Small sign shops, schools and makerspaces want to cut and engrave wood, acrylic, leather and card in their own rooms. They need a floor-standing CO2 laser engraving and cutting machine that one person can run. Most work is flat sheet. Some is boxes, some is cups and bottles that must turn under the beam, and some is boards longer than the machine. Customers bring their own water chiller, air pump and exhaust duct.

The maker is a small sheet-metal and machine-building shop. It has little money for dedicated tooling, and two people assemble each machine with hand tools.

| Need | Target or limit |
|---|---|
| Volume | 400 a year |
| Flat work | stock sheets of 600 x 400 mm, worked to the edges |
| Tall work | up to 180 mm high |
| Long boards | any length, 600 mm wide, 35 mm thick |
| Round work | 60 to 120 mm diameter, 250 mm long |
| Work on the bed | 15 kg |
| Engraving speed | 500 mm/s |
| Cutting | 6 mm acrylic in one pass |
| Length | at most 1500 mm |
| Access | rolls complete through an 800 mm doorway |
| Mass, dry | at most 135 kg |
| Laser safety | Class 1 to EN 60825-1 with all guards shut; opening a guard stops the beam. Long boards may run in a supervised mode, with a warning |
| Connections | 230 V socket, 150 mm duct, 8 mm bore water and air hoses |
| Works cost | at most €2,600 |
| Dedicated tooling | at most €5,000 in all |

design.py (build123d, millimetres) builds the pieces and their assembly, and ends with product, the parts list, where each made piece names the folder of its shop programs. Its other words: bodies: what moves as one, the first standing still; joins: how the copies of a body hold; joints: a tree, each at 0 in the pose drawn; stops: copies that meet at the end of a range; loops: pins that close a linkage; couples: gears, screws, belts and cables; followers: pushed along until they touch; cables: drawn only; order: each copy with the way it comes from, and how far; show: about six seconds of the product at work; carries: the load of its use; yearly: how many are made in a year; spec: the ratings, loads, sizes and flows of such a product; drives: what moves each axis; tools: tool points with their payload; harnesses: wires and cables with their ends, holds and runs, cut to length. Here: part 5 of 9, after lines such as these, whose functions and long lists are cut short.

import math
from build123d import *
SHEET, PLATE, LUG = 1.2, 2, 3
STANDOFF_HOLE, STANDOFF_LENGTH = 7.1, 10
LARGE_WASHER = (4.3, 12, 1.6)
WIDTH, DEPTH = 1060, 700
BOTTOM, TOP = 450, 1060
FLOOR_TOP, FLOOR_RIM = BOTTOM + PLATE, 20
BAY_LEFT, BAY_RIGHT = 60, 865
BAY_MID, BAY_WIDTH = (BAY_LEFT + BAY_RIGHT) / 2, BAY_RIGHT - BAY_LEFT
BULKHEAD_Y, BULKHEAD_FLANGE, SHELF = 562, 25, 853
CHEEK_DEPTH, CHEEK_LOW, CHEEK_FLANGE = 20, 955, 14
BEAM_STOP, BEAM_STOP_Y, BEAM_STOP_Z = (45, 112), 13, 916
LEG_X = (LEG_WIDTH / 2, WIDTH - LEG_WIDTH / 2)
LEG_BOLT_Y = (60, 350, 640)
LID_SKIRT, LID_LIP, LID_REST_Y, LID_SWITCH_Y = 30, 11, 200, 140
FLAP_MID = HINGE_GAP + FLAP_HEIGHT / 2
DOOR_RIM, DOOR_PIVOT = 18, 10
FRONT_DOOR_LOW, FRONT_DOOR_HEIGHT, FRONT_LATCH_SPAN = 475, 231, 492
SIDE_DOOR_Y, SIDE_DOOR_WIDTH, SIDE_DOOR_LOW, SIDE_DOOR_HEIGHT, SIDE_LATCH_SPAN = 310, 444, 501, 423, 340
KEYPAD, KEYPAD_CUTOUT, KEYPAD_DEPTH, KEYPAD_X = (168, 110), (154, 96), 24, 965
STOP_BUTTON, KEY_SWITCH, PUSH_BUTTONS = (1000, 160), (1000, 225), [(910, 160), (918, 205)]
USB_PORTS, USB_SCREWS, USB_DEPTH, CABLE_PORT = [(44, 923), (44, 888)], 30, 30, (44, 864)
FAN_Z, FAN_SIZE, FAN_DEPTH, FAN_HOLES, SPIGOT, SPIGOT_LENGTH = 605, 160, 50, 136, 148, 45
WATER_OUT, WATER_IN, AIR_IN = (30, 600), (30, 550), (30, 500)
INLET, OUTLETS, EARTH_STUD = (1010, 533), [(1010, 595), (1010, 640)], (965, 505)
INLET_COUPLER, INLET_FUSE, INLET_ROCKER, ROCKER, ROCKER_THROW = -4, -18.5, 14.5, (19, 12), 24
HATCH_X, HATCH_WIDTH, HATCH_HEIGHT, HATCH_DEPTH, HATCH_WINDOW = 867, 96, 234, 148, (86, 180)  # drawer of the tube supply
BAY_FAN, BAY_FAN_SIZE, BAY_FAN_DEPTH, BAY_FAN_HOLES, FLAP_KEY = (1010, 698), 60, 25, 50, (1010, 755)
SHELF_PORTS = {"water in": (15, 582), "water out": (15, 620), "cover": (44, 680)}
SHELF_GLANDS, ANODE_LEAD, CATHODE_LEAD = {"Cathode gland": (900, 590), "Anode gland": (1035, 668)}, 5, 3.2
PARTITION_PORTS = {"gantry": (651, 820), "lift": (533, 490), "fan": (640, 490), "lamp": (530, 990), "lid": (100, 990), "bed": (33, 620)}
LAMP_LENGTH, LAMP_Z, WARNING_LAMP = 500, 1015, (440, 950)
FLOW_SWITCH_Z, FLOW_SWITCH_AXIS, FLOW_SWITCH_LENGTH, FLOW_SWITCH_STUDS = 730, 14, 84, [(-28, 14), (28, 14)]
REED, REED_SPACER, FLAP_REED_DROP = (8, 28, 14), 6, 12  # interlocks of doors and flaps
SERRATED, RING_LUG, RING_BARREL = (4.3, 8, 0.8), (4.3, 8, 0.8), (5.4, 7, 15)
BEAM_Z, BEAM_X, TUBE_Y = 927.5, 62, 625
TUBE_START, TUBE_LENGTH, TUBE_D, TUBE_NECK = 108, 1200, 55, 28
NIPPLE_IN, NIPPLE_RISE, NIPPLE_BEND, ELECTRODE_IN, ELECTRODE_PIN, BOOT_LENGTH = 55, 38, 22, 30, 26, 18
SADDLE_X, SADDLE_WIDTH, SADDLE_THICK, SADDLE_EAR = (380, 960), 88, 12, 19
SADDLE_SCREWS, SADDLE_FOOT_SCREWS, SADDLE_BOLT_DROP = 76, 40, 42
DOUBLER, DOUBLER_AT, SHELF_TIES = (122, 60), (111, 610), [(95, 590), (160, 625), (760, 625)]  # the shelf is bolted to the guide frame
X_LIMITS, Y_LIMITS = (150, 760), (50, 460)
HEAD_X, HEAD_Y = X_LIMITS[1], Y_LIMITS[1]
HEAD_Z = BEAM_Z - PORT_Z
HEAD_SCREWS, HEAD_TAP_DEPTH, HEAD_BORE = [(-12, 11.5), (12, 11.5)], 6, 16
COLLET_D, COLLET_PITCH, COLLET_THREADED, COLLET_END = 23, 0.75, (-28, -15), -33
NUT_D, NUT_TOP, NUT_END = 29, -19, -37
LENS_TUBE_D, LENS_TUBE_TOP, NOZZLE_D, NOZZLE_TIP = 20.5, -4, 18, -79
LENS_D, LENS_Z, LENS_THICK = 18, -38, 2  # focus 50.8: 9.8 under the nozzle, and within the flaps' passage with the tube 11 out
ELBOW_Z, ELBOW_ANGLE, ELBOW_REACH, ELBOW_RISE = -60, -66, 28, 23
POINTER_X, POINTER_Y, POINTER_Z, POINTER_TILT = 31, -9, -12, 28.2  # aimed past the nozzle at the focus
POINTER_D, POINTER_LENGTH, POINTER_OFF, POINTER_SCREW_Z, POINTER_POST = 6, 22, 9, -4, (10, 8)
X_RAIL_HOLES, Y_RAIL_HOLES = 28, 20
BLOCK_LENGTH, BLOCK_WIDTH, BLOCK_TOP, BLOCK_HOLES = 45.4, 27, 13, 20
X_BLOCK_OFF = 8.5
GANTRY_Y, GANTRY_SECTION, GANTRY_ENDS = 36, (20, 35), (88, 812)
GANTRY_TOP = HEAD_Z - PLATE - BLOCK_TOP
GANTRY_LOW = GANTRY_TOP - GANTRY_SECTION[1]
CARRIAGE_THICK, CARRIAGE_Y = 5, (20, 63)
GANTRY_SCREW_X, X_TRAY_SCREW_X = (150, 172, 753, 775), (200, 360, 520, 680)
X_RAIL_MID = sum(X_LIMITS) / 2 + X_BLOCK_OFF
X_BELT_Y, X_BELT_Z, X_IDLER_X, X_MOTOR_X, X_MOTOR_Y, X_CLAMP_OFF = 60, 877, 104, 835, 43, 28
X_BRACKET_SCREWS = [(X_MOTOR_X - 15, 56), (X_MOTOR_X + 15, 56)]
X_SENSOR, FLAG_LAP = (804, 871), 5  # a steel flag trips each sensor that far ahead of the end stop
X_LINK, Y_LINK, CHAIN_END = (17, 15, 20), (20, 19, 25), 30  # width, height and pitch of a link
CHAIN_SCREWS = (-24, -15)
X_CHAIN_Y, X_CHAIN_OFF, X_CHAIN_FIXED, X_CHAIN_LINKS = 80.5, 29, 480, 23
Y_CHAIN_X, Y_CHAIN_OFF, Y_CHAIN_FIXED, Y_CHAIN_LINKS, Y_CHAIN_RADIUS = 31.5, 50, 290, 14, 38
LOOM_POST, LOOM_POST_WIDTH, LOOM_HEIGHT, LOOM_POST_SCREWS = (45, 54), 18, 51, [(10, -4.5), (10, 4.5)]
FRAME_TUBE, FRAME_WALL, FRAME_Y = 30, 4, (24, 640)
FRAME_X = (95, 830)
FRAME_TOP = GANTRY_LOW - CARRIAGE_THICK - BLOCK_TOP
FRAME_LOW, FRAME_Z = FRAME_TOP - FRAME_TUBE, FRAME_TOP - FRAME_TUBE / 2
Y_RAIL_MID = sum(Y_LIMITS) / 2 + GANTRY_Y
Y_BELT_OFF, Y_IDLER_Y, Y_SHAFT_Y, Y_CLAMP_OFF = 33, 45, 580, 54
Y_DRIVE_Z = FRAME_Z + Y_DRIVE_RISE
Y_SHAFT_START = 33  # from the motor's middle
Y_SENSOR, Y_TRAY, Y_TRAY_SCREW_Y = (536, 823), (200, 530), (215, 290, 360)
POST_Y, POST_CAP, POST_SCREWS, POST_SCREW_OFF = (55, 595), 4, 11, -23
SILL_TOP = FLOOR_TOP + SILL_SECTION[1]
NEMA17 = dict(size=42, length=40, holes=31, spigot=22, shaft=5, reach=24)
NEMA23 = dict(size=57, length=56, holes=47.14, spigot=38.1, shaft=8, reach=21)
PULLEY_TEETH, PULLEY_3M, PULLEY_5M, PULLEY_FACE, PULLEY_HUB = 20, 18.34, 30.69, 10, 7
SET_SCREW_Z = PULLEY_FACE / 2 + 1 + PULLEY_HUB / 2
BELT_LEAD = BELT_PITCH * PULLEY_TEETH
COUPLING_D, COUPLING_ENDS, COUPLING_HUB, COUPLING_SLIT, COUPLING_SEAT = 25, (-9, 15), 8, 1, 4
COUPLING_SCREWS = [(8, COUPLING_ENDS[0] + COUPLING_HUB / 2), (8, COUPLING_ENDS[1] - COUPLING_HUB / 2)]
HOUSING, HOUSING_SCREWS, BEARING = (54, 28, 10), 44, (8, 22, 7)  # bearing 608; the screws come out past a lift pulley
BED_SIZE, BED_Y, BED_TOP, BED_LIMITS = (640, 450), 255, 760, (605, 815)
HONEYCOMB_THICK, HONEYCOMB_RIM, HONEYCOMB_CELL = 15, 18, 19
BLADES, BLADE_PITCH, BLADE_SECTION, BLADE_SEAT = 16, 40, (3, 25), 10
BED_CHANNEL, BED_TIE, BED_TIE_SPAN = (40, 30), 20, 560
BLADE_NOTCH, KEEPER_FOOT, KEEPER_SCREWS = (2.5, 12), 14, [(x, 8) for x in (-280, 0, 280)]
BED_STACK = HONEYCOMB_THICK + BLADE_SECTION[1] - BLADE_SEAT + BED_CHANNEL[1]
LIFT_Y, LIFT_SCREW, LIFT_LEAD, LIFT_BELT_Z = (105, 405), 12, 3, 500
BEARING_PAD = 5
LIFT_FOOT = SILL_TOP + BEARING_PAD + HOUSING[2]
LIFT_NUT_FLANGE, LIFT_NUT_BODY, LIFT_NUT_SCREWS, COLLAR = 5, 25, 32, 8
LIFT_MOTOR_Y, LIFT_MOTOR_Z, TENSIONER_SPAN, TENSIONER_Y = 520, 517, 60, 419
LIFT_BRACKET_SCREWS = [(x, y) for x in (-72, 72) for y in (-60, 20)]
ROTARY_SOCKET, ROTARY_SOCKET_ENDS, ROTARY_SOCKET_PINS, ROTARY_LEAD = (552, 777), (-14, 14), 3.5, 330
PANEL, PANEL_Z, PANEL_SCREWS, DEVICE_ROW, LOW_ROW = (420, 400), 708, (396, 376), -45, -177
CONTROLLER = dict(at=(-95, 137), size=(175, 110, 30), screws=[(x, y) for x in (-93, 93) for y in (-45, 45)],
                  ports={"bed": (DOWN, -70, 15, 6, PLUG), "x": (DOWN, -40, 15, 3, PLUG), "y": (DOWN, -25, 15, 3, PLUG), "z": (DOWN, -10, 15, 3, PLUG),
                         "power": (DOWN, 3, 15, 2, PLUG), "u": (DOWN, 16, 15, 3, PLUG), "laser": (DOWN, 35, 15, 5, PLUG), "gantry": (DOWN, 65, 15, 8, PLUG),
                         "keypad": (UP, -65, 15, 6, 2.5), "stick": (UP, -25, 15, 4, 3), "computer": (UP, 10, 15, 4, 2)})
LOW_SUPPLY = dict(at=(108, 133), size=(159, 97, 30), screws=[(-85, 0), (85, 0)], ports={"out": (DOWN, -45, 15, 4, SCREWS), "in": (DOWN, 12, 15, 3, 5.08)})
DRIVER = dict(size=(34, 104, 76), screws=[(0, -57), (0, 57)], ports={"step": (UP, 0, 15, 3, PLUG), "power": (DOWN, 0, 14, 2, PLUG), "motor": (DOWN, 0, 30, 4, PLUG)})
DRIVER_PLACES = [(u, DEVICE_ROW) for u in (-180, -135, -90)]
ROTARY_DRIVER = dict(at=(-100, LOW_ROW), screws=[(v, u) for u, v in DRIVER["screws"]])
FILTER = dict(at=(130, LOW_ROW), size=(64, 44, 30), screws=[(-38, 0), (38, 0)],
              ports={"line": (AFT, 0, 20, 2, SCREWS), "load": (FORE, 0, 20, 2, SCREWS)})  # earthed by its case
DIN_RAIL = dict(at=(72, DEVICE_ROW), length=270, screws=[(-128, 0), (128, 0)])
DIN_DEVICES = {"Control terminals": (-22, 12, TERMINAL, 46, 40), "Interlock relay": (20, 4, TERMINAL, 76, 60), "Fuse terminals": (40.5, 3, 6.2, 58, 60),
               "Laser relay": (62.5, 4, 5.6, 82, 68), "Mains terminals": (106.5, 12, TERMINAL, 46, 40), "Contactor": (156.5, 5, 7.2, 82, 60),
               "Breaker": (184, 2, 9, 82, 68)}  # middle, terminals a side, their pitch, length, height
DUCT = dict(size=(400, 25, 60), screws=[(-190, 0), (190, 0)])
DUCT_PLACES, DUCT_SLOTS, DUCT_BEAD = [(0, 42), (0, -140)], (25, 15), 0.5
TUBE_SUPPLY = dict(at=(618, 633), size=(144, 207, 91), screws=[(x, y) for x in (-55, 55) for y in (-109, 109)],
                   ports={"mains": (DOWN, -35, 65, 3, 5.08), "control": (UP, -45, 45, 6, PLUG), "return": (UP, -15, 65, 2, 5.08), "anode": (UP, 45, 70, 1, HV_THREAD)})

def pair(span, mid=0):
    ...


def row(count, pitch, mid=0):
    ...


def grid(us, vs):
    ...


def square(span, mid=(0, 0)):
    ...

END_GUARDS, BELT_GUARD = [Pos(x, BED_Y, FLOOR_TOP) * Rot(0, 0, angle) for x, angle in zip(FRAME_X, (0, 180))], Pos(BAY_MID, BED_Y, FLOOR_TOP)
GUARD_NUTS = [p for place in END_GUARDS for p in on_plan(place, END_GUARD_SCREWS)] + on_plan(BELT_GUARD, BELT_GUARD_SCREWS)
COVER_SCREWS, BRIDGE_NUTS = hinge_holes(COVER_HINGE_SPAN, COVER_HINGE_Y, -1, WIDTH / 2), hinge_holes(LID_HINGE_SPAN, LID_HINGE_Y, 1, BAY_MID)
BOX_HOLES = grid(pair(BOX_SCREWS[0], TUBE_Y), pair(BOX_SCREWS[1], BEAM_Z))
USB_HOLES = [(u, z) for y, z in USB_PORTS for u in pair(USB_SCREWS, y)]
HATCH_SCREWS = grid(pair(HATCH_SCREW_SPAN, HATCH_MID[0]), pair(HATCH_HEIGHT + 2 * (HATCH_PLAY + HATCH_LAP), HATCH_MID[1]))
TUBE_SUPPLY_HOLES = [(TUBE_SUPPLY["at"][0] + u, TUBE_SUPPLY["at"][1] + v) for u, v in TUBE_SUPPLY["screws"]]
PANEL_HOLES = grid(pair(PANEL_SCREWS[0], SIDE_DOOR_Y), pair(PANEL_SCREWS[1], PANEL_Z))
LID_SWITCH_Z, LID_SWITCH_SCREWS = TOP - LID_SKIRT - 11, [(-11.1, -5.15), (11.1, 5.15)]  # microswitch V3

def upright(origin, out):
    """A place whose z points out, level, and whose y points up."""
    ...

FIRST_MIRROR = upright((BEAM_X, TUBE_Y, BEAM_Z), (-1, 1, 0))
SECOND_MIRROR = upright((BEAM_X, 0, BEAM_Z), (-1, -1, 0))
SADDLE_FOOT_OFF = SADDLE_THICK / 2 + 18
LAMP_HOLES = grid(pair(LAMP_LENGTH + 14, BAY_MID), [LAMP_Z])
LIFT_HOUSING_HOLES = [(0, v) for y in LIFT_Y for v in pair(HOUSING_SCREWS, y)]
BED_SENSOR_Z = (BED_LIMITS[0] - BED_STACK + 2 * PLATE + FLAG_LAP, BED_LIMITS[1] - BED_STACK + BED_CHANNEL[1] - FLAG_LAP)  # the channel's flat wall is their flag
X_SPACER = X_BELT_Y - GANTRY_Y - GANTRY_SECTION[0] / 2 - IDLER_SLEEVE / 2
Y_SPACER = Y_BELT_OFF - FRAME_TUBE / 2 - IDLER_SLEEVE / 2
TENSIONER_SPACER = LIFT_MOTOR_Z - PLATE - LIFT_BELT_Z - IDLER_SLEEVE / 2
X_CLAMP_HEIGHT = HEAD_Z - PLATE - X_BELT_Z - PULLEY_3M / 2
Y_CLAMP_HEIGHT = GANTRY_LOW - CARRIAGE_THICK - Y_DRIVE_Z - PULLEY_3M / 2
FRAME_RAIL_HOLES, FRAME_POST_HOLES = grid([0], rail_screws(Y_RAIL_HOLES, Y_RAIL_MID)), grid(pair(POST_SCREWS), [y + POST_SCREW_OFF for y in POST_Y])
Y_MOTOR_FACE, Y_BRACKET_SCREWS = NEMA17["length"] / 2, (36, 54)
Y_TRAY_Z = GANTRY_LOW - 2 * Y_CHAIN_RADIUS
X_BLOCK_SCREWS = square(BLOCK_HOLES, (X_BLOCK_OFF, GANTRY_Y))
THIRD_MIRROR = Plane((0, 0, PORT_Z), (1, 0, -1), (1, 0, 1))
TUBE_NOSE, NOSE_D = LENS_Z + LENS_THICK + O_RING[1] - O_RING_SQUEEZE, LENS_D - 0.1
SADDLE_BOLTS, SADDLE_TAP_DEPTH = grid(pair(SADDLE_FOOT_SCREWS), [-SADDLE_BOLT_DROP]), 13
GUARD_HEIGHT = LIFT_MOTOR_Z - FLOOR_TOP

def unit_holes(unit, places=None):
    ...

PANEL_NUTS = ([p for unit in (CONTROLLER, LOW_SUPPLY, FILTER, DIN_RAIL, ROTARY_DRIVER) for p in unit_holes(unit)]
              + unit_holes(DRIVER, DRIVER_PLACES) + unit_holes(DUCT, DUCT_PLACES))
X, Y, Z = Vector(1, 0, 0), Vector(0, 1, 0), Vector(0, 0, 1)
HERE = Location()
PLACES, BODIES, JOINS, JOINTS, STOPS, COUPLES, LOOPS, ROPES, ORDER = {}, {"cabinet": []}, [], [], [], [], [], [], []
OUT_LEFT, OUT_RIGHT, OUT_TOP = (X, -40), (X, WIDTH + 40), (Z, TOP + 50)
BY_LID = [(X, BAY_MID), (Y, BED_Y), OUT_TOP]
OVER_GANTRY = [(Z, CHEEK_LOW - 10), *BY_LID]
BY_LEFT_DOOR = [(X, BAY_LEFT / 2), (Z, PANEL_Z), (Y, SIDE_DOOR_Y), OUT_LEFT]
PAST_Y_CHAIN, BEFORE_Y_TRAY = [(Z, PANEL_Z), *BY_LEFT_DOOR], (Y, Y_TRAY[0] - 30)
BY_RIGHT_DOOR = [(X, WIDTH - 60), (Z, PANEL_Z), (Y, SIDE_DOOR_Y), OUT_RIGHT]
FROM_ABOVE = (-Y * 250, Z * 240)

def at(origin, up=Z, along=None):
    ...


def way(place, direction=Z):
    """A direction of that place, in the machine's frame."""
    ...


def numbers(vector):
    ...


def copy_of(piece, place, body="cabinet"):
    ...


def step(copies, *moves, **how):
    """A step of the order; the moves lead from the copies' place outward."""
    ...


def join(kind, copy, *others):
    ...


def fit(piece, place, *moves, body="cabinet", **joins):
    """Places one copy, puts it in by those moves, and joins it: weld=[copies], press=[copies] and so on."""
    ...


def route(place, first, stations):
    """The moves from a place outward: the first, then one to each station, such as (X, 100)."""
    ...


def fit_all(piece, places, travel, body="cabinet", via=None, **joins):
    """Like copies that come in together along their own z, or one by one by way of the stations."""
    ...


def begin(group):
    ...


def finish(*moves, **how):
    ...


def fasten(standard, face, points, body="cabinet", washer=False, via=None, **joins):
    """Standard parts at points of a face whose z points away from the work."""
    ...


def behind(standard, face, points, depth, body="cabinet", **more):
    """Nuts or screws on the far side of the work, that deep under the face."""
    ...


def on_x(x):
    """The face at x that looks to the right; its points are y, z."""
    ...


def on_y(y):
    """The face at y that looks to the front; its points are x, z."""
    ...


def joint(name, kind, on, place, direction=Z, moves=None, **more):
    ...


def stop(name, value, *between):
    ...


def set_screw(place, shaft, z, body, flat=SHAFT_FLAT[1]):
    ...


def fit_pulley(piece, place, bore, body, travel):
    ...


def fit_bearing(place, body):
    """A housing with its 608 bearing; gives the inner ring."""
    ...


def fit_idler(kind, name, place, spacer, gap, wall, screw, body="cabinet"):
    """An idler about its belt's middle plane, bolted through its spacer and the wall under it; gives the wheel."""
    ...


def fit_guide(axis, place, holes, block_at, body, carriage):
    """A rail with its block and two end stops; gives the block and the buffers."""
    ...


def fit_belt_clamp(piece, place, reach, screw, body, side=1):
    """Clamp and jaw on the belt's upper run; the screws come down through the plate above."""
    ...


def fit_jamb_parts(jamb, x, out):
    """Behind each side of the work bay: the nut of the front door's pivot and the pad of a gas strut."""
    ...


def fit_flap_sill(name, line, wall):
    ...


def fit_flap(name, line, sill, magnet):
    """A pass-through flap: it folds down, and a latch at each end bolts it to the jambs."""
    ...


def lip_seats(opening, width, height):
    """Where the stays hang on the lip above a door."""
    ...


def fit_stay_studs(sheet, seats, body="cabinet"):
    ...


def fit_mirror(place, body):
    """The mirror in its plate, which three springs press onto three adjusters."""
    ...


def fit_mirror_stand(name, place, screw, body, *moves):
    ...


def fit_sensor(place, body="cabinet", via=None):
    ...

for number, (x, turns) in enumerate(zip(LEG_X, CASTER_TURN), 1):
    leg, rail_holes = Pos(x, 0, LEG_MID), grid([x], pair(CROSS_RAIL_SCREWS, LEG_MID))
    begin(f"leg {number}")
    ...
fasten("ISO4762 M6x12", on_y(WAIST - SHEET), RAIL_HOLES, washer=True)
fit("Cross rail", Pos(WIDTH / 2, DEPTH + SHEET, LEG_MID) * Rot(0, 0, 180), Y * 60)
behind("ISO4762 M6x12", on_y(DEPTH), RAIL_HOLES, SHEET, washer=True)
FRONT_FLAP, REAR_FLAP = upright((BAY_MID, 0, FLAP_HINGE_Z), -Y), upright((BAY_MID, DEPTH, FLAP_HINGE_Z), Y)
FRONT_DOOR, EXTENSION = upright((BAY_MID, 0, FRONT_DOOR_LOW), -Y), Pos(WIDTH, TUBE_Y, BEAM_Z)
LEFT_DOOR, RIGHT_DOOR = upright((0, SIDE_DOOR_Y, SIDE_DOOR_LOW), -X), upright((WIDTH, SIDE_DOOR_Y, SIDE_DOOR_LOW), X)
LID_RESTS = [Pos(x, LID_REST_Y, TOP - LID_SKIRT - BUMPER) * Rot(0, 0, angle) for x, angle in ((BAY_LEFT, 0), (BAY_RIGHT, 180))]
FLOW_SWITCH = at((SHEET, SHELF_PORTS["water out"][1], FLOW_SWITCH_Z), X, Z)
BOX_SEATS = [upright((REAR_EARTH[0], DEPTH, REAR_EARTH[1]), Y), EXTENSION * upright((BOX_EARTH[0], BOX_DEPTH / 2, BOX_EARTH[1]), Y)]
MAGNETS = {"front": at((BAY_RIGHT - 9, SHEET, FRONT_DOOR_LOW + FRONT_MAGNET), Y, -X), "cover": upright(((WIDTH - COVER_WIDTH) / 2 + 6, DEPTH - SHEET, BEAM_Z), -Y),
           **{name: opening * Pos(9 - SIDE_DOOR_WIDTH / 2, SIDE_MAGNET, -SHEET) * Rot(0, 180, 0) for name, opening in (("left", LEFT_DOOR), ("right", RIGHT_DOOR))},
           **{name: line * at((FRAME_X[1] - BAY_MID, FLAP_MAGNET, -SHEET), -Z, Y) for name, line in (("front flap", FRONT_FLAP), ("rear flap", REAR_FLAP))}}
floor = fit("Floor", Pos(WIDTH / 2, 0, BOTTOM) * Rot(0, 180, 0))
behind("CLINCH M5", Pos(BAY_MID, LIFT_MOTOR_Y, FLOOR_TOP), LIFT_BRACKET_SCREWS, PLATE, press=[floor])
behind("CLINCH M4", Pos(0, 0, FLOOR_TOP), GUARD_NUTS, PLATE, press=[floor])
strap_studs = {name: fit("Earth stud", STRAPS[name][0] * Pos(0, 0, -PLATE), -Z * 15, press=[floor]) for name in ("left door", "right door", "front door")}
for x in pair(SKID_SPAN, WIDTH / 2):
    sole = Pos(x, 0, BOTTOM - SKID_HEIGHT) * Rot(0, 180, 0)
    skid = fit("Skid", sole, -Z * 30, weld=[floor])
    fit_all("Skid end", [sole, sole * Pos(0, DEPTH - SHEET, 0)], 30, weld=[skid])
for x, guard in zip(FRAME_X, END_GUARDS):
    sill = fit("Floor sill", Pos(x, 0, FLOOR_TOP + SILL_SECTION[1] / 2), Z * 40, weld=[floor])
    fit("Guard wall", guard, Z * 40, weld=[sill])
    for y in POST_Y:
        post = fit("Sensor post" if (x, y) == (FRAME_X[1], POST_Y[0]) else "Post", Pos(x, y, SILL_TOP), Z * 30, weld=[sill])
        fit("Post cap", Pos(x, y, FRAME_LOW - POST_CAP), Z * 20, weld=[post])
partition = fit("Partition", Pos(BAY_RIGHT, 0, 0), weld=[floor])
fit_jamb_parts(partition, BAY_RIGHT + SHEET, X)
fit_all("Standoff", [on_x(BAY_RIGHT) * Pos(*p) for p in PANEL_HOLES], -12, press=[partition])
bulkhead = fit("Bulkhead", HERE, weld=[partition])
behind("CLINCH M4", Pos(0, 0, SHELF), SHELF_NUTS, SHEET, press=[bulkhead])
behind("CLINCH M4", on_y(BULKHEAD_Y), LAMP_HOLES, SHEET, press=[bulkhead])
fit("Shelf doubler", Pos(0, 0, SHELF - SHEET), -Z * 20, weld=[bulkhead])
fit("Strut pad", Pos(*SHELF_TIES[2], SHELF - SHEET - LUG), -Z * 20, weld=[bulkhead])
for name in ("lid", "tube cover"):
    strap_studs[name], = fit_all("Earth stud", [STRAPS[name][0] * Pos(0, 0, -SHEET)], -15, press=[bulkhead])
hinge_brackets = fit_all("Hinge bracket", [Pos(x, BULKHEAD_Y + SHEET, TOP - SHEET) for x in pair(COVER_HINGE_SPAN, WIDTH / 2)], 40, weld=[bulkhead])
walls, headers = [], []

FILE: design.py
for piece, x, opening in (("Left wall", 0, LEFT_DOOR), ("Right wall", WIDTH - SHEET, RIGHT_DOOR)):
    begin(piece.lower())
    walls.append(fit(piece, Pos(x, 0, 0), weld=[floor, bulkhead]))
    if opening is RIGHT_DOOR:
        behind("CLINCH M4", on_x(WIDTH), BOX_HOLES, SHEET, press=walls[-1:])
    else:
        fit_all("Wall stud", [FLOW_SWITCH * Pos(*p, -SHEET) for p in FLOW_SWITCH_STUDS], -15, press=walls[-1:])
    headers.append(fit("Door header", opening * Pos(0, SIDE_DOOR_HEIGHT, 0), way(opening) * -20, weld=walls[-1:]))
    fit_stay_studs(headers[-1], lip_seats(opening, SIDE_DOOR_WIDTH, SIDE_DOOR_HEIGHT))
    for side in (-1, 1):
        lug = fit("Pivot lug", opening * Pos(side * (SIDE_DOOR_WIDTH + LUG) / 2, DOOR_PIVOT, 0), way(opening) * -20, weld=walls[-1:])
        fit_all("Weld nut M5", [opening * at((side * (SIDE_DOOR_WIDTH / 2 + LUG), DOOR_PIVOT, -DOOR_PIVOT), X * side, Y)], 10, weld=[lug])
    finish(way(opening) * 30)
begin("rear wall")
rear_wall = fit("Rear wall", Pos(0, DEPTH - SHEET, 0), weld=[floor, *walls, partition, bulkhead])
earth_stud = fit("Earth stud", on_y(DEPTH) * Pos(*EARTH_STUD), Y * 20, press=[rear_wall])
box_studs = [fit("Earth stud", BOX_SEATS[0] * Pos(0, 0, -SHEET), -Y * 20, press=[rear_wall])]
fasten("CLINCH M4", on_y(DEPTH - SHEET), HATCH_SCREWS, press=[rear_wall])
rear_sill = fit_flap_sill("rear sill", REAR_FLAP, rear_wall)
fit("Flap keeper", REAR_FLAP * Pos((BAY_WIDTH + LUG) / 2, FLAP_MID, 0), -Y * 20, weld=[rear_wall])
finish(Y * 30)
begin("hood")
hood = fit("Hood", HERE)
begin("bay cheek")
cheek = fit("Bay cheek", Pos(BAY_LEFT - SHEET, 0, 0), weld=[hood])
fit_jamb_parts(cheek, BAY_LEFT - SHEET, -X)
finish(-X * 70)
fit("Beam stop", Pos(BAY_LEFT, BEAM_STOP_Y, BEAM_STOP_Z), X * 30, weld=[cheek])
front_sill = fit_flap_sill("front sill", FRONT_FLAP, hood)
fit_stay_studs(front_sill, lip_seats(FRONT_DOOR, BAY_WIDTH, FRONT_DOOR_HEIGHT))
finish(-Y * 720)
join("weld", hood, floor, *walls, partition, bulkhead, hinge_brackets[1])
join("weld", cheek, bulkhead)
begin("roof bridge")
bridge = fit("Roof bridge", HERE, weld=[hood, bulkhead, partition, cheek, hinge_brackets[0]])
behind("CLINCH M4", Pos(0, 0, TOP), BRIDGE_NUTS, SHEET, press=[bridge])
finish(Z * 20)
rests = [fit("Lid rest", place, Z * 30, weld=[wall]) for place, wall in zip(LID_RESTS, (cheek, partition))]
finish(Z * 60)
for x, via in zip(LEG_X, (BY_LEFT_DOOR, BY_RIGHT_DOOR)):
    fasten("ISO4762 M8x16", Pos(0, 0, FLOOR_TOP), grid([x], LEG_BOLT_Y), via=via)
fit_flap("rear flap", REAR_FLAP, rear_sill, MAGNETS["rear flap"])
fit_all("Grommet", [Pos(*p, SHELF) for p in SHELF_PORTS.values()], 10)
for piece, point in SHELF_GLANDS.items():
    fit_all(piece, [Pos(*point, SHELF)], 12, via=[(X, KEYPAD_X), (Y, DEPTH + 40)])
fit_all("Gland nut", [at((*p, SHELF - SHEET), -Z) for p in SHELF_GLANDS.values()], 12, via=BY_RIGHT_DOOR)
fit_all("Grommet", [on_x(BAY_RIGHT + SHEET) * Pos(*p) for p in PARTITION_PORTS.values()], 10)
fit_all("Blind grommet", [on_x(WIDTH) * Pos(*CABLE_PORT)], 10)

# ---- Exhaust, water and air ports
FAN, SPIGOT_FACE = on_y(DEPTH - SHEET) * Pos(BAY_MID, FAN_Z), upright((BAY_MID, DEPTH, FAN_Z), Y)
fan = [copy_of("Fan frame", FAN), copy_of("Fan rotor", FAN, "fan")]
step(fan, -Y * 300, Z * 560)
joint("fan", "hinge", "cabinet", FAN * Pos(0, 0, 25))
begin("spigot")
flange = fit("Spigot flange", SPIGOT_FACE)
fit("Exhaust spigot", SPIGOT_FACE * Pos(0, 0, PLATE), Y * 20, weld=[flange])
finish(Y * 20)
fasten("ISO4762 M4x14", SPIGOT_FACE * Pos(0, 0, PLATE), square(FAN_HOLES))
fasten("ISO10511 M4", FAN * Pos(0, 0, 5), square(FAN_HOLES))
barb_out, barb_in = fit_all("Bulkhead barb", [upright((x, DEPTH, z), Y) for x, z in (WATER_OUT, WATER_IN)], 35)
air_union = fit("Air union", upright((AIR_IN[0], DEPTH, AIR_IN[1]), Y), Y * 35)
fit_all("Barb nut", [on_y(DEPTH - SHEET) * Pos(*p) for p in (WATER_OUT, WATER_IN, AIR_IN)], 32)
flow_switch = fit("Flow switch", FLOW_SWITCH, *route(FLOW_SWITCH, X * 15, BY_LEFT_DOOR))
fasten("ISO10511 M4", FLOW_SWITCH * Pos(0, 0, 3), FLOW_SWITCH_STUDS, washer=True, via=BY_LEFT_DOOR)

# ---- Lift drive and bed
LIFT_MOTOR, BED_LOW = Pos(BAY_MID, LIFT_MOTOR_Y, LIFT_MOTOR_Z), BED_TOP - BED_STACK
LIFT_POINTS = grid(FRAME_X, LIFT_Y)
begin("lift drive")
fit("Lift motor bracket", LIFT_MOTOR)
lift_motor = [copy_of("Lift motor case", LIFT_MOTOR * Rot(180, 0, 0)), copy_of("Lift motor rotor", at(LIFT_MOTOR.position, -Z, -Y), "lift motor")]
step(lift_motor, Z * 30)
fasten("ISO4762 M4x14", LIFT_MOTOR * Pos(0, 0, 5), square(NEMA23["holes"]))
behind("ISO10511 M4", LIFT_MOTOR, square(NEMA23["holes"]), PLATE)
lift_motor_pulley = fit_pulley("Lift motor pulley", Pos(BAY_MID, LIFT_MOTOR_Y, LIFT_BELT_Z) * Rot(0, 0, -90), NEMA23["shaft"], "lift motor", -60)
joint("lift motor", "hinge", "cabinet", LIFT_MOTOR)
tensioners = [fit_idler("Tensioner", f"tensioner {number}", at((x, TENSIONER_Y, LIFT_BELT_Z), -Z), "Tensioner spacer", TENSIONER_SPACER, PLATE, "ISO7380 M5x35")
              for number, x in enumerate(pair(TENSIONER_SPAN, BAY_MID), 1)]
finish(Z * 5, -Y * 200, Z * 620)
fasten("ISO4762 M5x8", Pos(BAY_MID, LIFT_MOTOR_Y, FLOOR_TOP + PLATE), LIFT_BRACKET_SCREWS, via=[(Z, FAN_Z), *BY_LID])
fit_all("Bearing pad", [at((*p, SILL_TOP), Z, Y) for p in LIFT_POINTS], 600)
lower_rings = []
for number, (x, y) in enumerate(LIFT_POINTS, 1):
    begin(f"lower bearing {number}")
    lower_rings.append(fit_bearing(at((x, y, SILL_TOP + BEARING_PAD), Z, Y), f"lift screw {number}"))
    finish(Z * 600)
HOUSING_POINTS = [(x, y) for x in FRAME_X for _, y in LIFT_HOUSING_HOLES]
fasten("ISO4762 M4x20", Pos(0, 0, LIFT_FOOT), HOUSING_POINTS)
begin("bed")
channels = [fit("Bed channel", Pos(BAY_MID, LIFT_Y[0], BED_LOW), body="bed")]
ties = fit_all("Bed tie", [Pos(x, BED_Y, BED_LOW + BED_CHANNEL[1] - BED_TIE / 2 - 1) for x in pair(BED_TIE_SPAN, BAY_MID)], 30, "bed", weld=channels)
channels.append(fit("Bed channel", Pos(BAY_MID, LIFT_Y[1], BED_LOW), Y * 20, body="bed", weld=ties))
for channel, y, angle in zip(channels, LIFT_Y, (0, 180)):
    behind("CLINCH M4", Pos(BAY_MID, y, BED_LOW + PLATE), KEEPER_SCREWS, PLATE, "bed", press=[channel])
    fit("Bed fence", Pos(BAY_MID, BED_Y, BED_LOW + BED_CHANNEL[1] - BLADE_SEAT) * Rot(0, 0, angle), Z * 30, body="bed", weld=[channel])
lift_pulleys = []
for number, ((x, y), lower_ring) in enumerate(zip(LIFT_POINTS, lower_rings), 1):
    name = f"lift screw {number}"
    nut = fit("Lift nut", Pos(x, y, BED_LOW), -Z * 35, body="bed")
    fit_all("Large washer", [Pos(u, y, BED_LOW + PLATE) for u in pair(LIFT_NUT_SCREWS, x)], 30, "bed")
    fasten("ISO4762 M4x8", Pos(x, y, BED_LOW + PLATE + LARGE_WASHER[2]), grid(pair(LIFT_NUT_SCREWS), [0]), "bed")
    screw = fit("Lift screw", Pos(x, y, LIFT_FOOT), -Z * 120, body=name, press=[lower_ring])
    for limit, z, side in zip(BED_LIMITS, (-LIFT_NUT_FLANGE - COLLAR, LIFT_NUT_BODY), (-1, 1)):
        seat = Pos(x, y, limit - BED_STACK + z)
        collar = fit("Stop collar", seat, Z * side * 90, body=name)
        set_screw(seat, LIFT_SCREW, COLLAR / 2, name, flat=0)
        if number == 1:
            stop("z axis", limit - BED_TOP, nut, collar)
    lift_pulleys.append(fit_pulley("Lift pulley", Pos(x, y, LIFT_BELT_Z), 10, name, -40))
    begin(f"upper bearing {number}")
    join("press", screw, fit_bearing(at((x, y, FRAME_LOW), -Z, Y), name))
    finish(Z * 15)
    joint(name, "hinge", "cabinet", Pos(x, y, LIFT_FOOT))
    COUPLES.append({"follows": name, "drive": "z axis", "ratio": -360 / LIFT_LEAD, "between": [screw, nut], "unit": True})
finish(Z * 600)
lift_belt = copy_of("Lift belt", Pos(0, 0, LIFT_BELT_Z))
step([lift_belt], in_place="wound")
COUPLES.append({"follows": "lift motor", "drive": "lift screw 1", "between": [lift_motor_pulley, lift_pulleys[0]], "belt": lift_belt})
COUPLES += [{"follows": f"tensioner {number}", "drive": "lift screw 1", "between": [wheel, lift_pulleys[0]], "belt": lift_belt, "crossed": True}
            for number, wheel in enumerate(tensioners, 1)]
joint("z axis", "slide", "cabinet", Pos(*LIFT_POINTS[0], BED_LOW), moves="bed", range=[z - BED_TOP for z in BED_LIMITS])
for place in END_GUARDS:
    fit("End guard", place, way(place, X) * 60, Z * GUARD_HEIGHT, -Y * 500)
fit("Belt guard", BELT_GUARD, Z * GUARD_HEIGHT, -Y * 500)
fasten("ISO4762 M4x8", Pos(0, 0, FLOOR_TOP + SHEET), GUARD_NUTS, washer=True, via=[(Z, FAN_Z), (Y, -40)])

# ---- Inner frame with the Y guides and drive
Y_MOTOR = at((BAY_MID + Y_MOTOR_FACE, Y_SHAFT_Y, Y_DRIVE_Z), X, -Y)
begin("inner frame")
rear_tube = fit("Rear frame tube", Pos(BAY_MID, FRAME_Y[1] - FRAME_TUBE / 2, FRAME_Z))
fit("Left frame tube", Pos(FRAME_X[0], 0, FRAME_Z), -X * 20, weld=[rear_tube])
fit("Right frame tube", Pos(FRAME_X[1], 0, FRAME_Z), X * 20, weld=[rear_tube])
fit("Y motor bracket", Pos(Y_MOTOR.position), Z * 50)
fasten("ISO4762 M4x6", on_y(FRAME_Y[1] - FRAME_TUBE - PLATE), grid([Y_MOTOR.position.X + x for x in Y_BRACKET_SCREWS], [FRAME_Z]))
y_motor = [copy_of("Y motor case", Y_MOTOR), copy_of("Y motor rotor", at(Y_MOTOR.position, X, Z), "y shaft")]
step(y_motor, -X * 20, Z * 50)
fasten("ISO4762 M3x6", Y_MOTOR * Pos(0, 0, PLATE), square(NEMA17["holes"]))
joint("y shaft", "hinge", "cabinet", Y_MOTOR)
y_pulleys, y_belts = [], []
for number, (x, side) in enumerate(zip(FRAME_X, (-1, 1)), 1):
    out, belt_x = X * side, x - side * Y_BELT_OFF
    shaft_end, housing = at((BAY_MID + side * Y_SHAFT_START, Y_SHAFT_Y, Y_DRIVE_Z), out, Z), at((x - side * FRAME_TUBE / 2, Y_SHAFT_Y, Y_DRIVE_Z), -out, Y)
    coupling = fit("Coupling", shaft_end, out * 20, Z * 40, body="y shaft")
    begin(f"shaft bearing {number}")
    ring = fit_bearing(housing, "y shaft")
    finish(Z * 40)
    fasten("ISO4762 M4x14", housing * Pos(0, 0, HOUSING[2]), grid(pair(HOUSING_SCREWS), [0]))
    wheel = at((belt_x, Y_SHAFT_Y, Y_DRIVE_Z), -out, Z)
    y_pulleys.append(fit("Y pulley", wheel, Z * 40, body="y shaft"))
    shaft = fit("Cross shaft", shaft_end, out * 380, body="y shaft", glue=[ring])
    set_screw(wheel, BEARING[0], SET_SCREW_Z, "y shaft")
    behind("ISO4762 M3x10", shaft_end * on_y(0), COUPLING_SCREWS, COUPLING_SEAT, "y shaft")
    join("clamp", coupling, y_motor[1], shaft)
    idler = fit_idler("Idler", f"y idler {number}", at((belt_x, Y_IDLER_Y, Y_DRIVE_Z), -out), "Y idler spacer", Y_SPACER, FRAME_TUBE, "ISO4762 M5x65")
    y_belts.append(copy_of("Y belt", at((belt_x, Y_IDLER_Y, Y_DRIVE_Z), X, Y)))
    step(y_belts[-1:], in_place="wound")
    COUPLES.append({"follows": f"y idler {number}", "drive": "y shaft", "between": [idler, y_pulleys[-1]], "belt": y_belts[-1]})
    runner, ends = fit_guide("Y", at((x, Y_RAIL_MID, FRAME_TOP), Z, Y), Y_RAIL_HOLES, HEAD_Y + GANTRY_Y - Y_RAIL_MID, "cabinet", "gantry")
for limit, end in zip(Y_LIMITS, ends):
    stop("y axis", limit - HEAD_Y, runner, end)
finish(Z * 1, -Y * 660)
y_sensor = fit_sensor(upright((FRAME_X[0] - FRAME_TUBE / 2, *Y_SENSOR), -X), via=BY_LEFT_DOOR[1:])
behind("ISO4762 M4x10", Pos(0, 0, FRAME_LOW), [(x + u, y) for x in FRAME_X for u, y in FRAME_POST_HOLES], POST_CAP, washer=True, via=[(Z, BED_TOP), *BY_LID])
behind("ISO4762 M4x14", Pos(0, 0, FRAME_LOW), HOUSING_POINTS, HOUSING[2], via=[(Z, BED_TOP), *BY_LID])
bed_sensors = [fit_sensor(at((FRAME_X[1] - FRAME_TUBE / 2, POST_Y[0], z), -X, Z)) for z in BED_SENSOR_Z]
for point in SHELF_TIES:
    seat = Pos(*point, FRAME_TOP)
    fit("Shelf spacer", seat, *route(seat, Y * (BULKHEAD_Y - 12 - point[1]), [(Z, BEAM_Z), *BY_LID]))
y_tray = fit("Y chain tray", Pos(0, 0, Y_TRAY_Z), -X * 130)
behind("ISO4762 M4x6", Pos(0, 0, FRAME_LOW), grid([FRAME_X[0]], Y_TRAY_SCREW_Y), SHEET, via=[(Z, BED_TOP), OUT_LEFT])

# ---- Gantry
GANTRY, DECK = Pos(0, HEAD_Y, 0), Pos(0, HEAD_Y, GANTRY_LOW)
joint("y axis", "slide", "cabinet", GANTRY * Pos(FRAME_X[0], GANTRY_Y, FRAME_TOP), Y, moves="gantry", range=[y - HEAD_Y for y in Y_LIMITS])
y_clamps = []
for piece, x, inward in zip(("Left carriage", "Right carriage"), FRAME_X, (1, -1)):
    fit(piece, DECK, Z * 10, X * inward * 100, *FROM_ABOVE, body="gantry")
    fasten("ISO10642 M3x8", DECK, square(BLOCK_HOLES, (x, GANTRY_Y)), "gantry", via=OVER_GANTRY)
    y_clamps.append(fit_belt_clamp("Y belt clamp", GANTRY * at((x + inward * Y_BELT_OFF, Y_CLAMP_OFF, Y_DRIVE_Z + PULLEY_3M / 2), Z, Y),
                                   Y_CLAMP_HEIGHT + CARRIAGE_THICK, "ISO4762 M3x22", "gantry", -inward))
COUPLES.append({"follows": "y shaft", "drive": "y axis", "ratio": -360 / BELT_LEAD, "between": [y_pulleys[0], y_clamps[0]], "belt": y_belts[0]})
begin("beam")
fit("Gantry beam", DECK * Pos(0, GANTRY_Y, 0), body="gantry")
runner, ends = fit_guide("X", GANTRY * Pos(X_RAIL_MID, GANTRY_Y, GANTRY_TOP), X_RAIL_HOLES, HEAD_X + X_BLOCK_OFF - X_RAIL_MID, "gantry", "head")
for limit, end in zip(X_LIMITS, ends):
    stop("x axis", limit - HEAD_X, runner, end)
x_idler = fit_idler("Idler", "x idler", GANTRY * at((X_IDLER_X, X_BELT_Y, X_BELT_Z), Y), "X idler spacer", X_SPACER, GANTRY_SECTION[0], "ISO4762 M5x50", "gantry")
x_sensor = fit_sensor(GANTRY * upright((X_SENSOR[0], GANTRY_Y - GANTRY_SECTION[0] / 2, X_SENSOR[1]), -Y), "gantry")
x_tray = fit("X chain tray", DECK, -Z * 20, body="gantry")
behind("ISO4762 M4x6", DECK, grid(X_TRAY_SCREW_X, [GANTRY_Y]), SHEET, "gantry")
finish(Z * 10, *FROM_ABOVE)
behind("ISO4762 M4x10", DECK, grid(GANTRY_SCREW_X, [GANTRY_Y]), CARRIAGE_THICK, "gantry", via=BY_LID[1:])
X_MOTOR = GANTRY * at((X_MOTOR_X, X_MOTOR_Y, X_BELT_Z), Y, Z)
begin("x drive")
fit("X motor bracket", DECK * Pos(X_MOTOR_X, 0, 0), body="gantry")
x_motor = [copy_of("X motor case", X_MOTOR, "gantry"), copy_of("X motor rotor", X_MOTOR, "x motor")]
step(x_motor, -Y * 30)
fasten("ISO4762 M3x6", X_MOTOR * Pos(0, 0, PLATE), square(NEMA17["holes"]), "gantry")
x_pulley = fit_pulley("X pulley", GANTRY * at((X_MOTOR_X, X_BELT_Y, X_BELT_Z), -Y, Z), NEMA17["shaft"], "x motor", -30)
finish(Z * 10, *FROM_ABOVE)
fasten("ISO4762 M4x6", DECK * Pos(0, 0, PLATE), X_BRACKET_SCREWS, "gantry", via=OVER_GANTRY)
joint("x motor", "hinge", "gantry", X_MOTOR)
x_belt = copy_of("X belt", GANTRY * at((X_IDLER_X, X_BELT_Y, X_BELT_Z), Y, X), "gantry")
step([x_belt], in_place="wound")
loom_post = fit("Loom post", DECK * Pos(*LOOM_POST), Z * 2, -Y * 150, X * 150, Z * 240, body="gantry")
fasten("ISO4762 M3x6", DECK * Pos(*LOOM_POST, PLATE), LOOM_POST_SCREWS, "gantry", via=OVER_GANTRY)
fit_mirror_stand("second mirror", GANTRY * SECOND_MIRROR, "ISO4762 M4x12", "gantry", Z * 2, Vector(120, -120, 0), Z * 220)

# ---- Head
HEAD = Pos(HEAD_X, HEAD_Y, HEAD_Z)
ELBOW = HEAD * Rot(0, 0, ELBOW_ANGLE) * Pos(0, 0, ELBOW_Z)
POINTER = HEAD * Pos(POINTER_X, 0, POINTER_Z) * Rot(0, POINTER_TILT, 0)
joint("x axis", "slide", "gantry", HEAD * Pos(X_BLOCK_OFF, GANTRY_Y, GANTRY_TOP - HEAD_Z), X, moves="head", range=[x - HEAD_X for x in X_LIMITS])
begin("head")
head_plate = fit("Head plate", HEAD, body="head")
behind("CLINCH M3", HEAD * Pos(X_CHAIN_OFF, X_CHAIN_Y, 0), grid(CHAIN_SCREWS, [0]), PLATE, "head", press=[head_plate])
fit("Head block", HEAD, Z * 20, body="head")
behind("ISO7380 M3x6", HEAD, HEAD_SCREWS, PLATE, "head")
collet = fit("Collet", HEAD, -Z * 15, body="head")
fit_mirror(HEAD * Location(THIRD_MIRROR), "head")
fit("Collet nut", HEAD, -Z * 20, body="collet nut")
begin("lens tube")
nozzle = fit("Nozzle", HEAD * Rot(0, 0, ELBOW_ANGLE), body="lens tube")
fit("Lens", HEAD * Pos(0, 0, LENS_Z), Z * 15, body="lens tube")
fit("Lens O-ring", HEAD * Pos(0, 0, (LENS_Z + LENS_THICK + TUBE_NOSE) / 2), Z * 15, body="lens tube")
lens_tube = fit("Lens tube", HEAD, Z * 15, body="lens tube")
step([copy_of("Elbow stud", ELBOW, "lens tube"), copy_of("Elbow body", ELBOW, "lens tube"),
      copy_of("Elbow ring", ELBOW * Pos(ELBOW_REACH, 0, ELBOW_RISE - 4), "lens tube"),
      copy_of("Elbow collar", ELBOW * Pos(ELBOW_REACH, 0, ELBOW_RISE - 3), "lens tube")], way(ELBOW, X) * 15)
finish(-Z * 45)
fit("Pointer post", HEAD * Pos(POINTER_X, POINTER_Y, 0), X * 20, body="head")
fasten("ISO4762 M3x8", HEAD, [(POINTER_X, POINTER_Y)], "head", washer=True)
fit("Pointer holder", POINTER, X * 25, body="head")
fasten("ISO4762 M3x16", HEAD * on_y(POINTER_Y - 4), [(POINTER_X, POINTER_Z)], "head")
fit("Pointer", POINTER * Pos(POINTER_OFF, 0, -14), way(POINTER) * -25, body="head")
set_screw(POINTER * Pos(POINTER_OFF, 0, 0), POINTER_D, POINTER_SCREW_Z, "head", flat=0)
finish(Z * 10, *FROM_ABOVE)
fasten("ISO4762 M3x6", HEAD, X_BLOCK_SCREWS, "head", washer=True, via=OVER_GANTRY)
x_clamp = fit_belt_clamp("X belt clamp", Pos(HEAD_X + X_CLAMP_OFF, HEAD_Y + X_BELT_Y, X_BELT_Z + PULLEY_3M / 2), X_CLAMP_HEIGHT + PLATE, "ISO4762 M3x22", "head")
COUPLES.append({"follows": "x motor", "drive": "x axis", "ratio": 360 / BELT_LEAD, "between": [x_pulley, x_clamp], "belt": x_belt})
COUPLES.append({"follows": "x idler", "drive": "x motor", "between": [x_idler, x_pulley], "belt": x_belt})
joint("collet nut", "screw", "head", HEAD * Pos(0, 0, NUT_TOP), pitch=COLLET_PITCH, range=[-7200, 0], comes_out=True)
joint("focus", "slide", "head", HEAD * Pos(0, 0, NUT_TOP), -Z, moves="lens tube", range=[0, LENS_TUBE_TOP - COLLET_END], comes_out=True,
      after={"collet nut": -360}, holds_by=[collet, lens_tube])  # the slack tube also turns
stop("focus", 0, lens_tube, collet)

for axis_name, link, moving, fixed, carrier, base, above, below in (
        ("X", X_LINK, HEAD * Pos(X_CHAIN_OFF, X_CHAIN_Y, 0), DECK * Pos(X_CHAIN_FIXED, X_CHAIN_Y, 0), "head", "gantry", OVER_GANTRY, BY_LID),
        ("Y", Y_LINK, DECK * at((Y_CHAIN_X, Y_CHAIN_OFF, 0), Z, Y), at((Y_CHAIN_X, Y_CHAIN_FIXED, Y_TRAY_Z), Z, Y), "gantry", "cabinet",
         [(Z, GANTRY_TOP), OUT_LEFT], [OUT_LEFT])):
    step([copy_of(f"{axis_name} chain", moving * Pos(0, 0, link[1] / 2), base), copy_of(f"{axis_name} chain end", fixed, base),
          copy_of(f"{axis_name} chain end", moving, carrier)], in_place="threaded")
    fasten("ISO7380 M3x6", moving * Pos(0, 0, 2), grid(CHAIN_SCREWS, [0]), carrier, via=above)  # low heads under the loom
    fasten("ISO7380 M3x8", fixed * Pos(0, 0, 2), grid(CHAIN_SCREWS, [0]), base, via=above)
    behind("ISO10511 M3", fixed, grid(CHAIN_SCREWS, [0]), SHEET, base, via=below)

# ---- Blades and honeycomb
blades = [copy_of("Blade", Pos(x, BED_Y, BED_LOW + BED_CHANNEL[1] - BLADE_SEAT), "bed") for x in row(BLADES, BLADE_PITCH, BAY_MID)]
step(blades, Z * 42, -Y * 500)
for blade in blades:
    join("rests", blade, *channels)
for y in LIFT_Y:
    seat = Pos(BAY_MID, y, BED_LOW + PLATE)
    fit("Blade keeper", seat, Z * 56, -Y * 500, body="bed")
    fasten("ISO4762 M4x6", seat * Pos(0, 0, SHEET), KEEPER_SCREWS, "bed", via=[(Z, BED_TOP), *BY_LID])
honeycomb = fit("Honeycomb", Pos(BAY_MID, BED_Y, BED_TOP - HONEYCOMB_THICK), Z * 20, -Y * 500, body="bed", rests=blades)

# ---- Tube bay
fit_mirror_stand("first mirror", FIRST_MIRROR, "ISO4762 M4x12", "cabinet", Z * 2, Vector(80, 15, 0), Z * 220)
fasten("ISO4762 M5x25", Pos(0, 0, SHELF), SHELF_TIES, washer=True)
SADDLES = [Pos(x, TUBE_Y, BEAM_Z) for x in SADDLE_X]
for place in SADDLES:
    fit("Saddle foot", place, Z * 220)
    fasten("ISO4762 M4x8", place * Pos(0, 0, SHELF + PLATE - BEAM_Z), grid([SADDLE_FOOT_OFF], pair(SADDLE_FOOT_SCREWS)), washer=True)
    saddle = fit("Saddle", place, Y * 130)
    fasten("ISO4762 M4x14", place * on_x(SADDLE_THICK / 2 + PLATE), SADDLE_BOLTS, washer=True)
    fit("Saddle liner", place * Rot(180, 0, 0), Z * 170, glue=[saddle])
TUBE = upright((TUBE_START, TUBE_Y, BEAM_Z), X)

glass, end_mirrors = copy_of("Tube glass", TUBE), [copy_of("Tube mirror", place) for place in (TUBE, TUBE * Pos(0, 0, TUBE_LENGTH) * Rot(180, 0, 0))]
cathode, anode = (copy_of("Tube electrode", TUBE * Pos(0, 0, z)) for z in (ELECTRODE_IN, TUBE_LENGTH - ELECTRODE_IN))
step([glass, *end_mirrors, cathode, anode], Z * 5, X * 1000)
join("glue", glass, *end_mirrors)
for number, place in enumerate(SADDLES, 1):
    begin(f"saddle cap {number}")
    cap = fit("Saddle cap", place)
    fit("Saddle liner", place, -Z * 35, glue=[cap], clamp=[glass])
    finish(Z * 35, Y * 130)
    fasten("ISO4762 M4x30", place * Pos(0, 0, SADDLE_EAR), grid([0], pair(SADDLE_SCREWS)), washer=True)

# ---- Electrical bay
begin("supply drawer")
drawer = fit("Supply drawer", HERE)
fit_all("Wall stud", [on_x(HATCH_X) * Pos(*p) for p in TUBE_SUPPLY_HOLES], -15, press=[drawer])
fit("Tube supply", on_x(HATCH_X + PLATE) * Pos(*TUBE_SUPPLY["at"]), X * 110)
fasten("ISO10511 M4", on_x(HATCH_X + 2 * PLATE), TUBE_SUPPLY_HOLES)
finish(Y * 170)
fit_all("Serrated washer", [at((x, DEPTH + PLATE, z), Y) for x, z in HATCH_SCREWS], 12)  # they bite through the coat and earth the drawer
behind("ISO4762 M4x8", on_y(DEPTH), HATCH_SCREWS, PLATE + SERRATED[2])
BOARD = on_x(BAY_RIGHT + STANDOFF_LENGTH + PLATE) * Pos(SIDE_DOOR_Y, PANEL_Z)
begin("mounting plate")
mounting_plate = fit("Mounting plate", BOARD)
behind("CLINCH M4", BOARD, PANEL_NUTS, PLATE, press=[mounting_plate])
for piece, unit, places in (("Controller", CONTROLLER, None), ("Low voltage supply", LOW_SUPPLY, None), ("Mains filter", FILTER, None),
                            ("Stepper driver", DRIVER, DRIVER_PLACES), ("Wire duct", DUCT, DUCT_PLACES)):
    fit_all(piece, [BOARD * Pos(*p) for p in places or [unit["at"]]], 100)
    fasten("ISO4762 M4x6", BOARD * Pos(0, 0, PLATE), unit_holes(unit, places))
fit("Stepper driver", BOARD * Pos(*ROTARY_DRIVER["at"]) * Rot(0, 0, 90), X * 100)
fasten("ISO4762 M4x6", BOARD * Pos(0, 0, PLATE), unit_holes(ROTARY_DRIVER))
din_rail = fit("DIN rail", BOARD * Pos(*DIN_RAIL["at"]), X * 100)
fasten("ISO4762 M4x6", BOARD * Pos(0, 0, 1), unit_holes(DIN_RAIL))
for piece, (u, *_) in DIN_DEVICES.items():
    fit(piece, BOARD * Pos(u, DEVICE_ROW, 7.5), X * 100, snap=[din_rail])
finish(X * 20, -Z * 3, X * 180)
fasten("ISO4762 M4x8", on_x(BOARD.position.X), PANEL_HOLES)
INLET_FACE = upright((INLET[0], DEPTH, INLET[1]), Y)
ROCKER_PIVOT = INLET_FACE * Pos(0, INLET_ROCKER) * Rot(0, -ROCKER_THROW / 2, 0)
inlet = [copy_of("Mains inlet", INLET_FACE), copy_of("Inlet rocker", ROCKER_PIVOT, "main switch")]
step(inlet, Y * 40)
join("snap", inlet[0], rear_wall)
joint("main switch", "hinge", "cabinet", ROCKER_PIVOT, Y, range=[0, ROCKER_THROW], holds_by=inlet)
fit_all("Pump outlet", [upright((x, DEPTH, z), Y) for x, z in OUTLETS], 40, snap=[rear_wall])
fit_all("USB socket", [on_x(WIDTH - SHEET) * Pos(*p) for p in USB_PORTS], -20)
fasten("ISO7380 M3x8", on_x(WIDTH), USB_HOLES)
rotary_socket, = fit_all("Rotary socket", [upright((BAY_RIGHT, *ROTARY_SOCKET), -X)], 20, via=BY_LID)
fit_all("Socket nut", [on_x(BAY_RIGHT + SHEET) * Pos(*ROTARY_SOCKET)], 20, via=BY_RIGHT_DOOR)
KEY, BUTTON = ("Key switch body", "Key barrel", 0, "hinge", 90), ("Push button body", "Push button cap", -8, "slide", 2)
for name, place, case, actuator, sunk, kind, travel in (
        ("stop button", Pos(*STOP_BUTTON, TOP), "Stop button body", "Stop mushroom", 0, "slide", 4), ("key", Pos(*KEY_SWITCH, TOP), *KEY),
        ("lamp button", Pos(*PUSH_BUTTONS[0], TOP), *BUTTON), ("fan button", Pos(*PUSH_BUTTONS[1], TOP), *BUTTON),
        ("flap key", upright((FLAP_KEY[0], DEPTH, FLAP_KEY[1]), Y), "Flap key body", "Flap key barrel", *KEY[2:])):
    device = [copy_of(case, place), copy_of(actuator, place * Pos(0, 0, sunk), name)]
    step(device, way(place) * 60)
    fit_all("Device nut", [place * at((0, 0, -SHEET), -Z)], 50, via=BY_RIGHT_DOOR)
    joint(name, kind, "cabinet", place, -Z, range=[0, travel], holds_by=device)
fit_all("Warning lamp", [upright((BAY_RIGHT, *WARNING_LAMP), -X)], 50, via=BY_LID[1:])
fit_all("Device nut", [on_x(BAY_RIGHT + SHEET) * Pos(*WARNING_LAMP)], 50, via=BY_RIGHT_DOOR)
BAY_FAN_FACE = on_y(DEPTH - SHEET) * Pos(*BAY_FAN)
bay_fan = [copy_of("Bay fan frame", BAY_FAN_FACE), copy_of("Bay fan rotor", BAY_FAN_FACE, "bay fan")]  # draws air in through the right door's slots
step(bay_fan, *route(BAY_FAN_FACE, -Y * 60, BY_RIGHT_DOOR))
behind("ISO4762 M4x35", BAY_FAN_FACE, square(BAY_FAN_HOLES), SHEET)
fasten("ISO10511 M4", BAY_FAN_FACE * Pos(0, 0, BAY_FAN_DEPTH), square(BAY_FAN_HOLES), washer=True, via=[(Y, TUBE_Y), *BY_RIGHT_DOOR])
joint("bay fan", "hinge", "cabinet", BAY_FAN_FACE * Pos(0, 0, BAY_FAN_DEPTH / 2))
fit("Lamp", on_y(BULKHEAD_Y) * Pos(BAY_MID, LAMP_Z), -Y * 100, Z * 80)
fasten("ISO4762 M4x6", on_y(BULKHEAD_Y - PLATE), LAMP_HOLES)
LID_SWITCH = upright((BAY_RIGHT, LID_SWITCH_Y, LID_SWITCH_Z), -X)
PLUNGER = LID_SWITCH * at((-4, -1, 3.5), Y)
plunger = copy_of("Lid switch plunger", PLUNGER, "lid switch")
step([copy_of("Lid switch", LID_SWITCH), plunger], Z * 50)
fasten("ISO4762 M3x16", LID_SWITCH * Pos(0, 0, 10), LID_SWITCH_SCREWS)
behind("ISO10511 M3", LID_SWITCH, LID_SWITCH_SCREWS, SHEET, washer=True, via=[(Z, CHEEK_LOW), *BY_RIGHT_DOOR])
joint("lid switch", "slide", "cabinet", PLUNGER, range=[-1, 2])

# ---- Interlocks: a magnet on each door and flap, a reed switch beside it
door_switches = {name: fit_all("Door switch", [MAGNETS[name] * Pos(offset)], 5, via=via, glue=[wall])[0] for name, offset, wall, via in (
    ("front", (-5, 0, DOOR_RIM), partition, [(Y, -40)]), ("cover", (-12, 0, 0), rear_wall, [(X, BAY_MID), (Y, DEPTH + 40)]),
    ("left", (15, 0, 0), walls[0], PAST_Y_CHAIN), ("right", (15, 0, 0), walls[1], BY_RIGHT_DOOR),
    ("rear flap", (15, 0, 0), rear_wall, [(Y, FRAME_Y[1] + 25), (X, BAY_MID), (Z, BED_TOP + 20), *BY_LID]))}
SWITCH_SPACER = MAGNETS["front flap"] * Pos(-FLAP_REED_DROP, 0, POST_Y[0] - FRAME_TUBE / 2 - SHEET - REED_SPACER)
spacer = fit("Reed spacer", SWITCH_SPACER, -Y * 80, glue=["Sensor post-1"])
door_switches["front flap"] = fit("Door switch", SWITCH_SPACER * Pos(0, 0, -REED[2]), -Y * 80, glue=[spacer])


# ======================================================================== Wiring and hoses

HARNESSES, RING_LUGS = [], {}


def place_of(copy):
    piece, _, number = copy.rpartition("-")
    return PLACES[piece][int(number) - 1]


def body_of(copy):
    return next(name for name, members in BODIES.items() if copy in members)


def harness(name):
    """Begins a harness; the ends, runs and wires that follow belong to it."""
    HARNESSES.append({"name": name, "after": ORDER[-1]["put"][0], "ends": {}, "holds": {}, "runs": [], "wires": [], "cables": []})


def station(name):
    return {**HARNESSES[-1]["ends"], **HARNESSES[-1]["holds"]}[name]


def end(name, copy, by, point, out=Z, along=X, pins=None, **more):
    """An end on that copy; point, directions and pins are in the copy's own frame."""
    place = place_of(copy)
    if pins:
        more["pins"] = {str(pin): numbers((place * Pos(p)).position) for pin, p in pins.items()}
    HARNESSES[-1]["ends"][name] = {"on": copy, "by": by, "at": numbers((place * Pos(point)).position), "out": numbers(way(place, out)),
                                   "row": numbers(way(place, along)), **more}
    return name
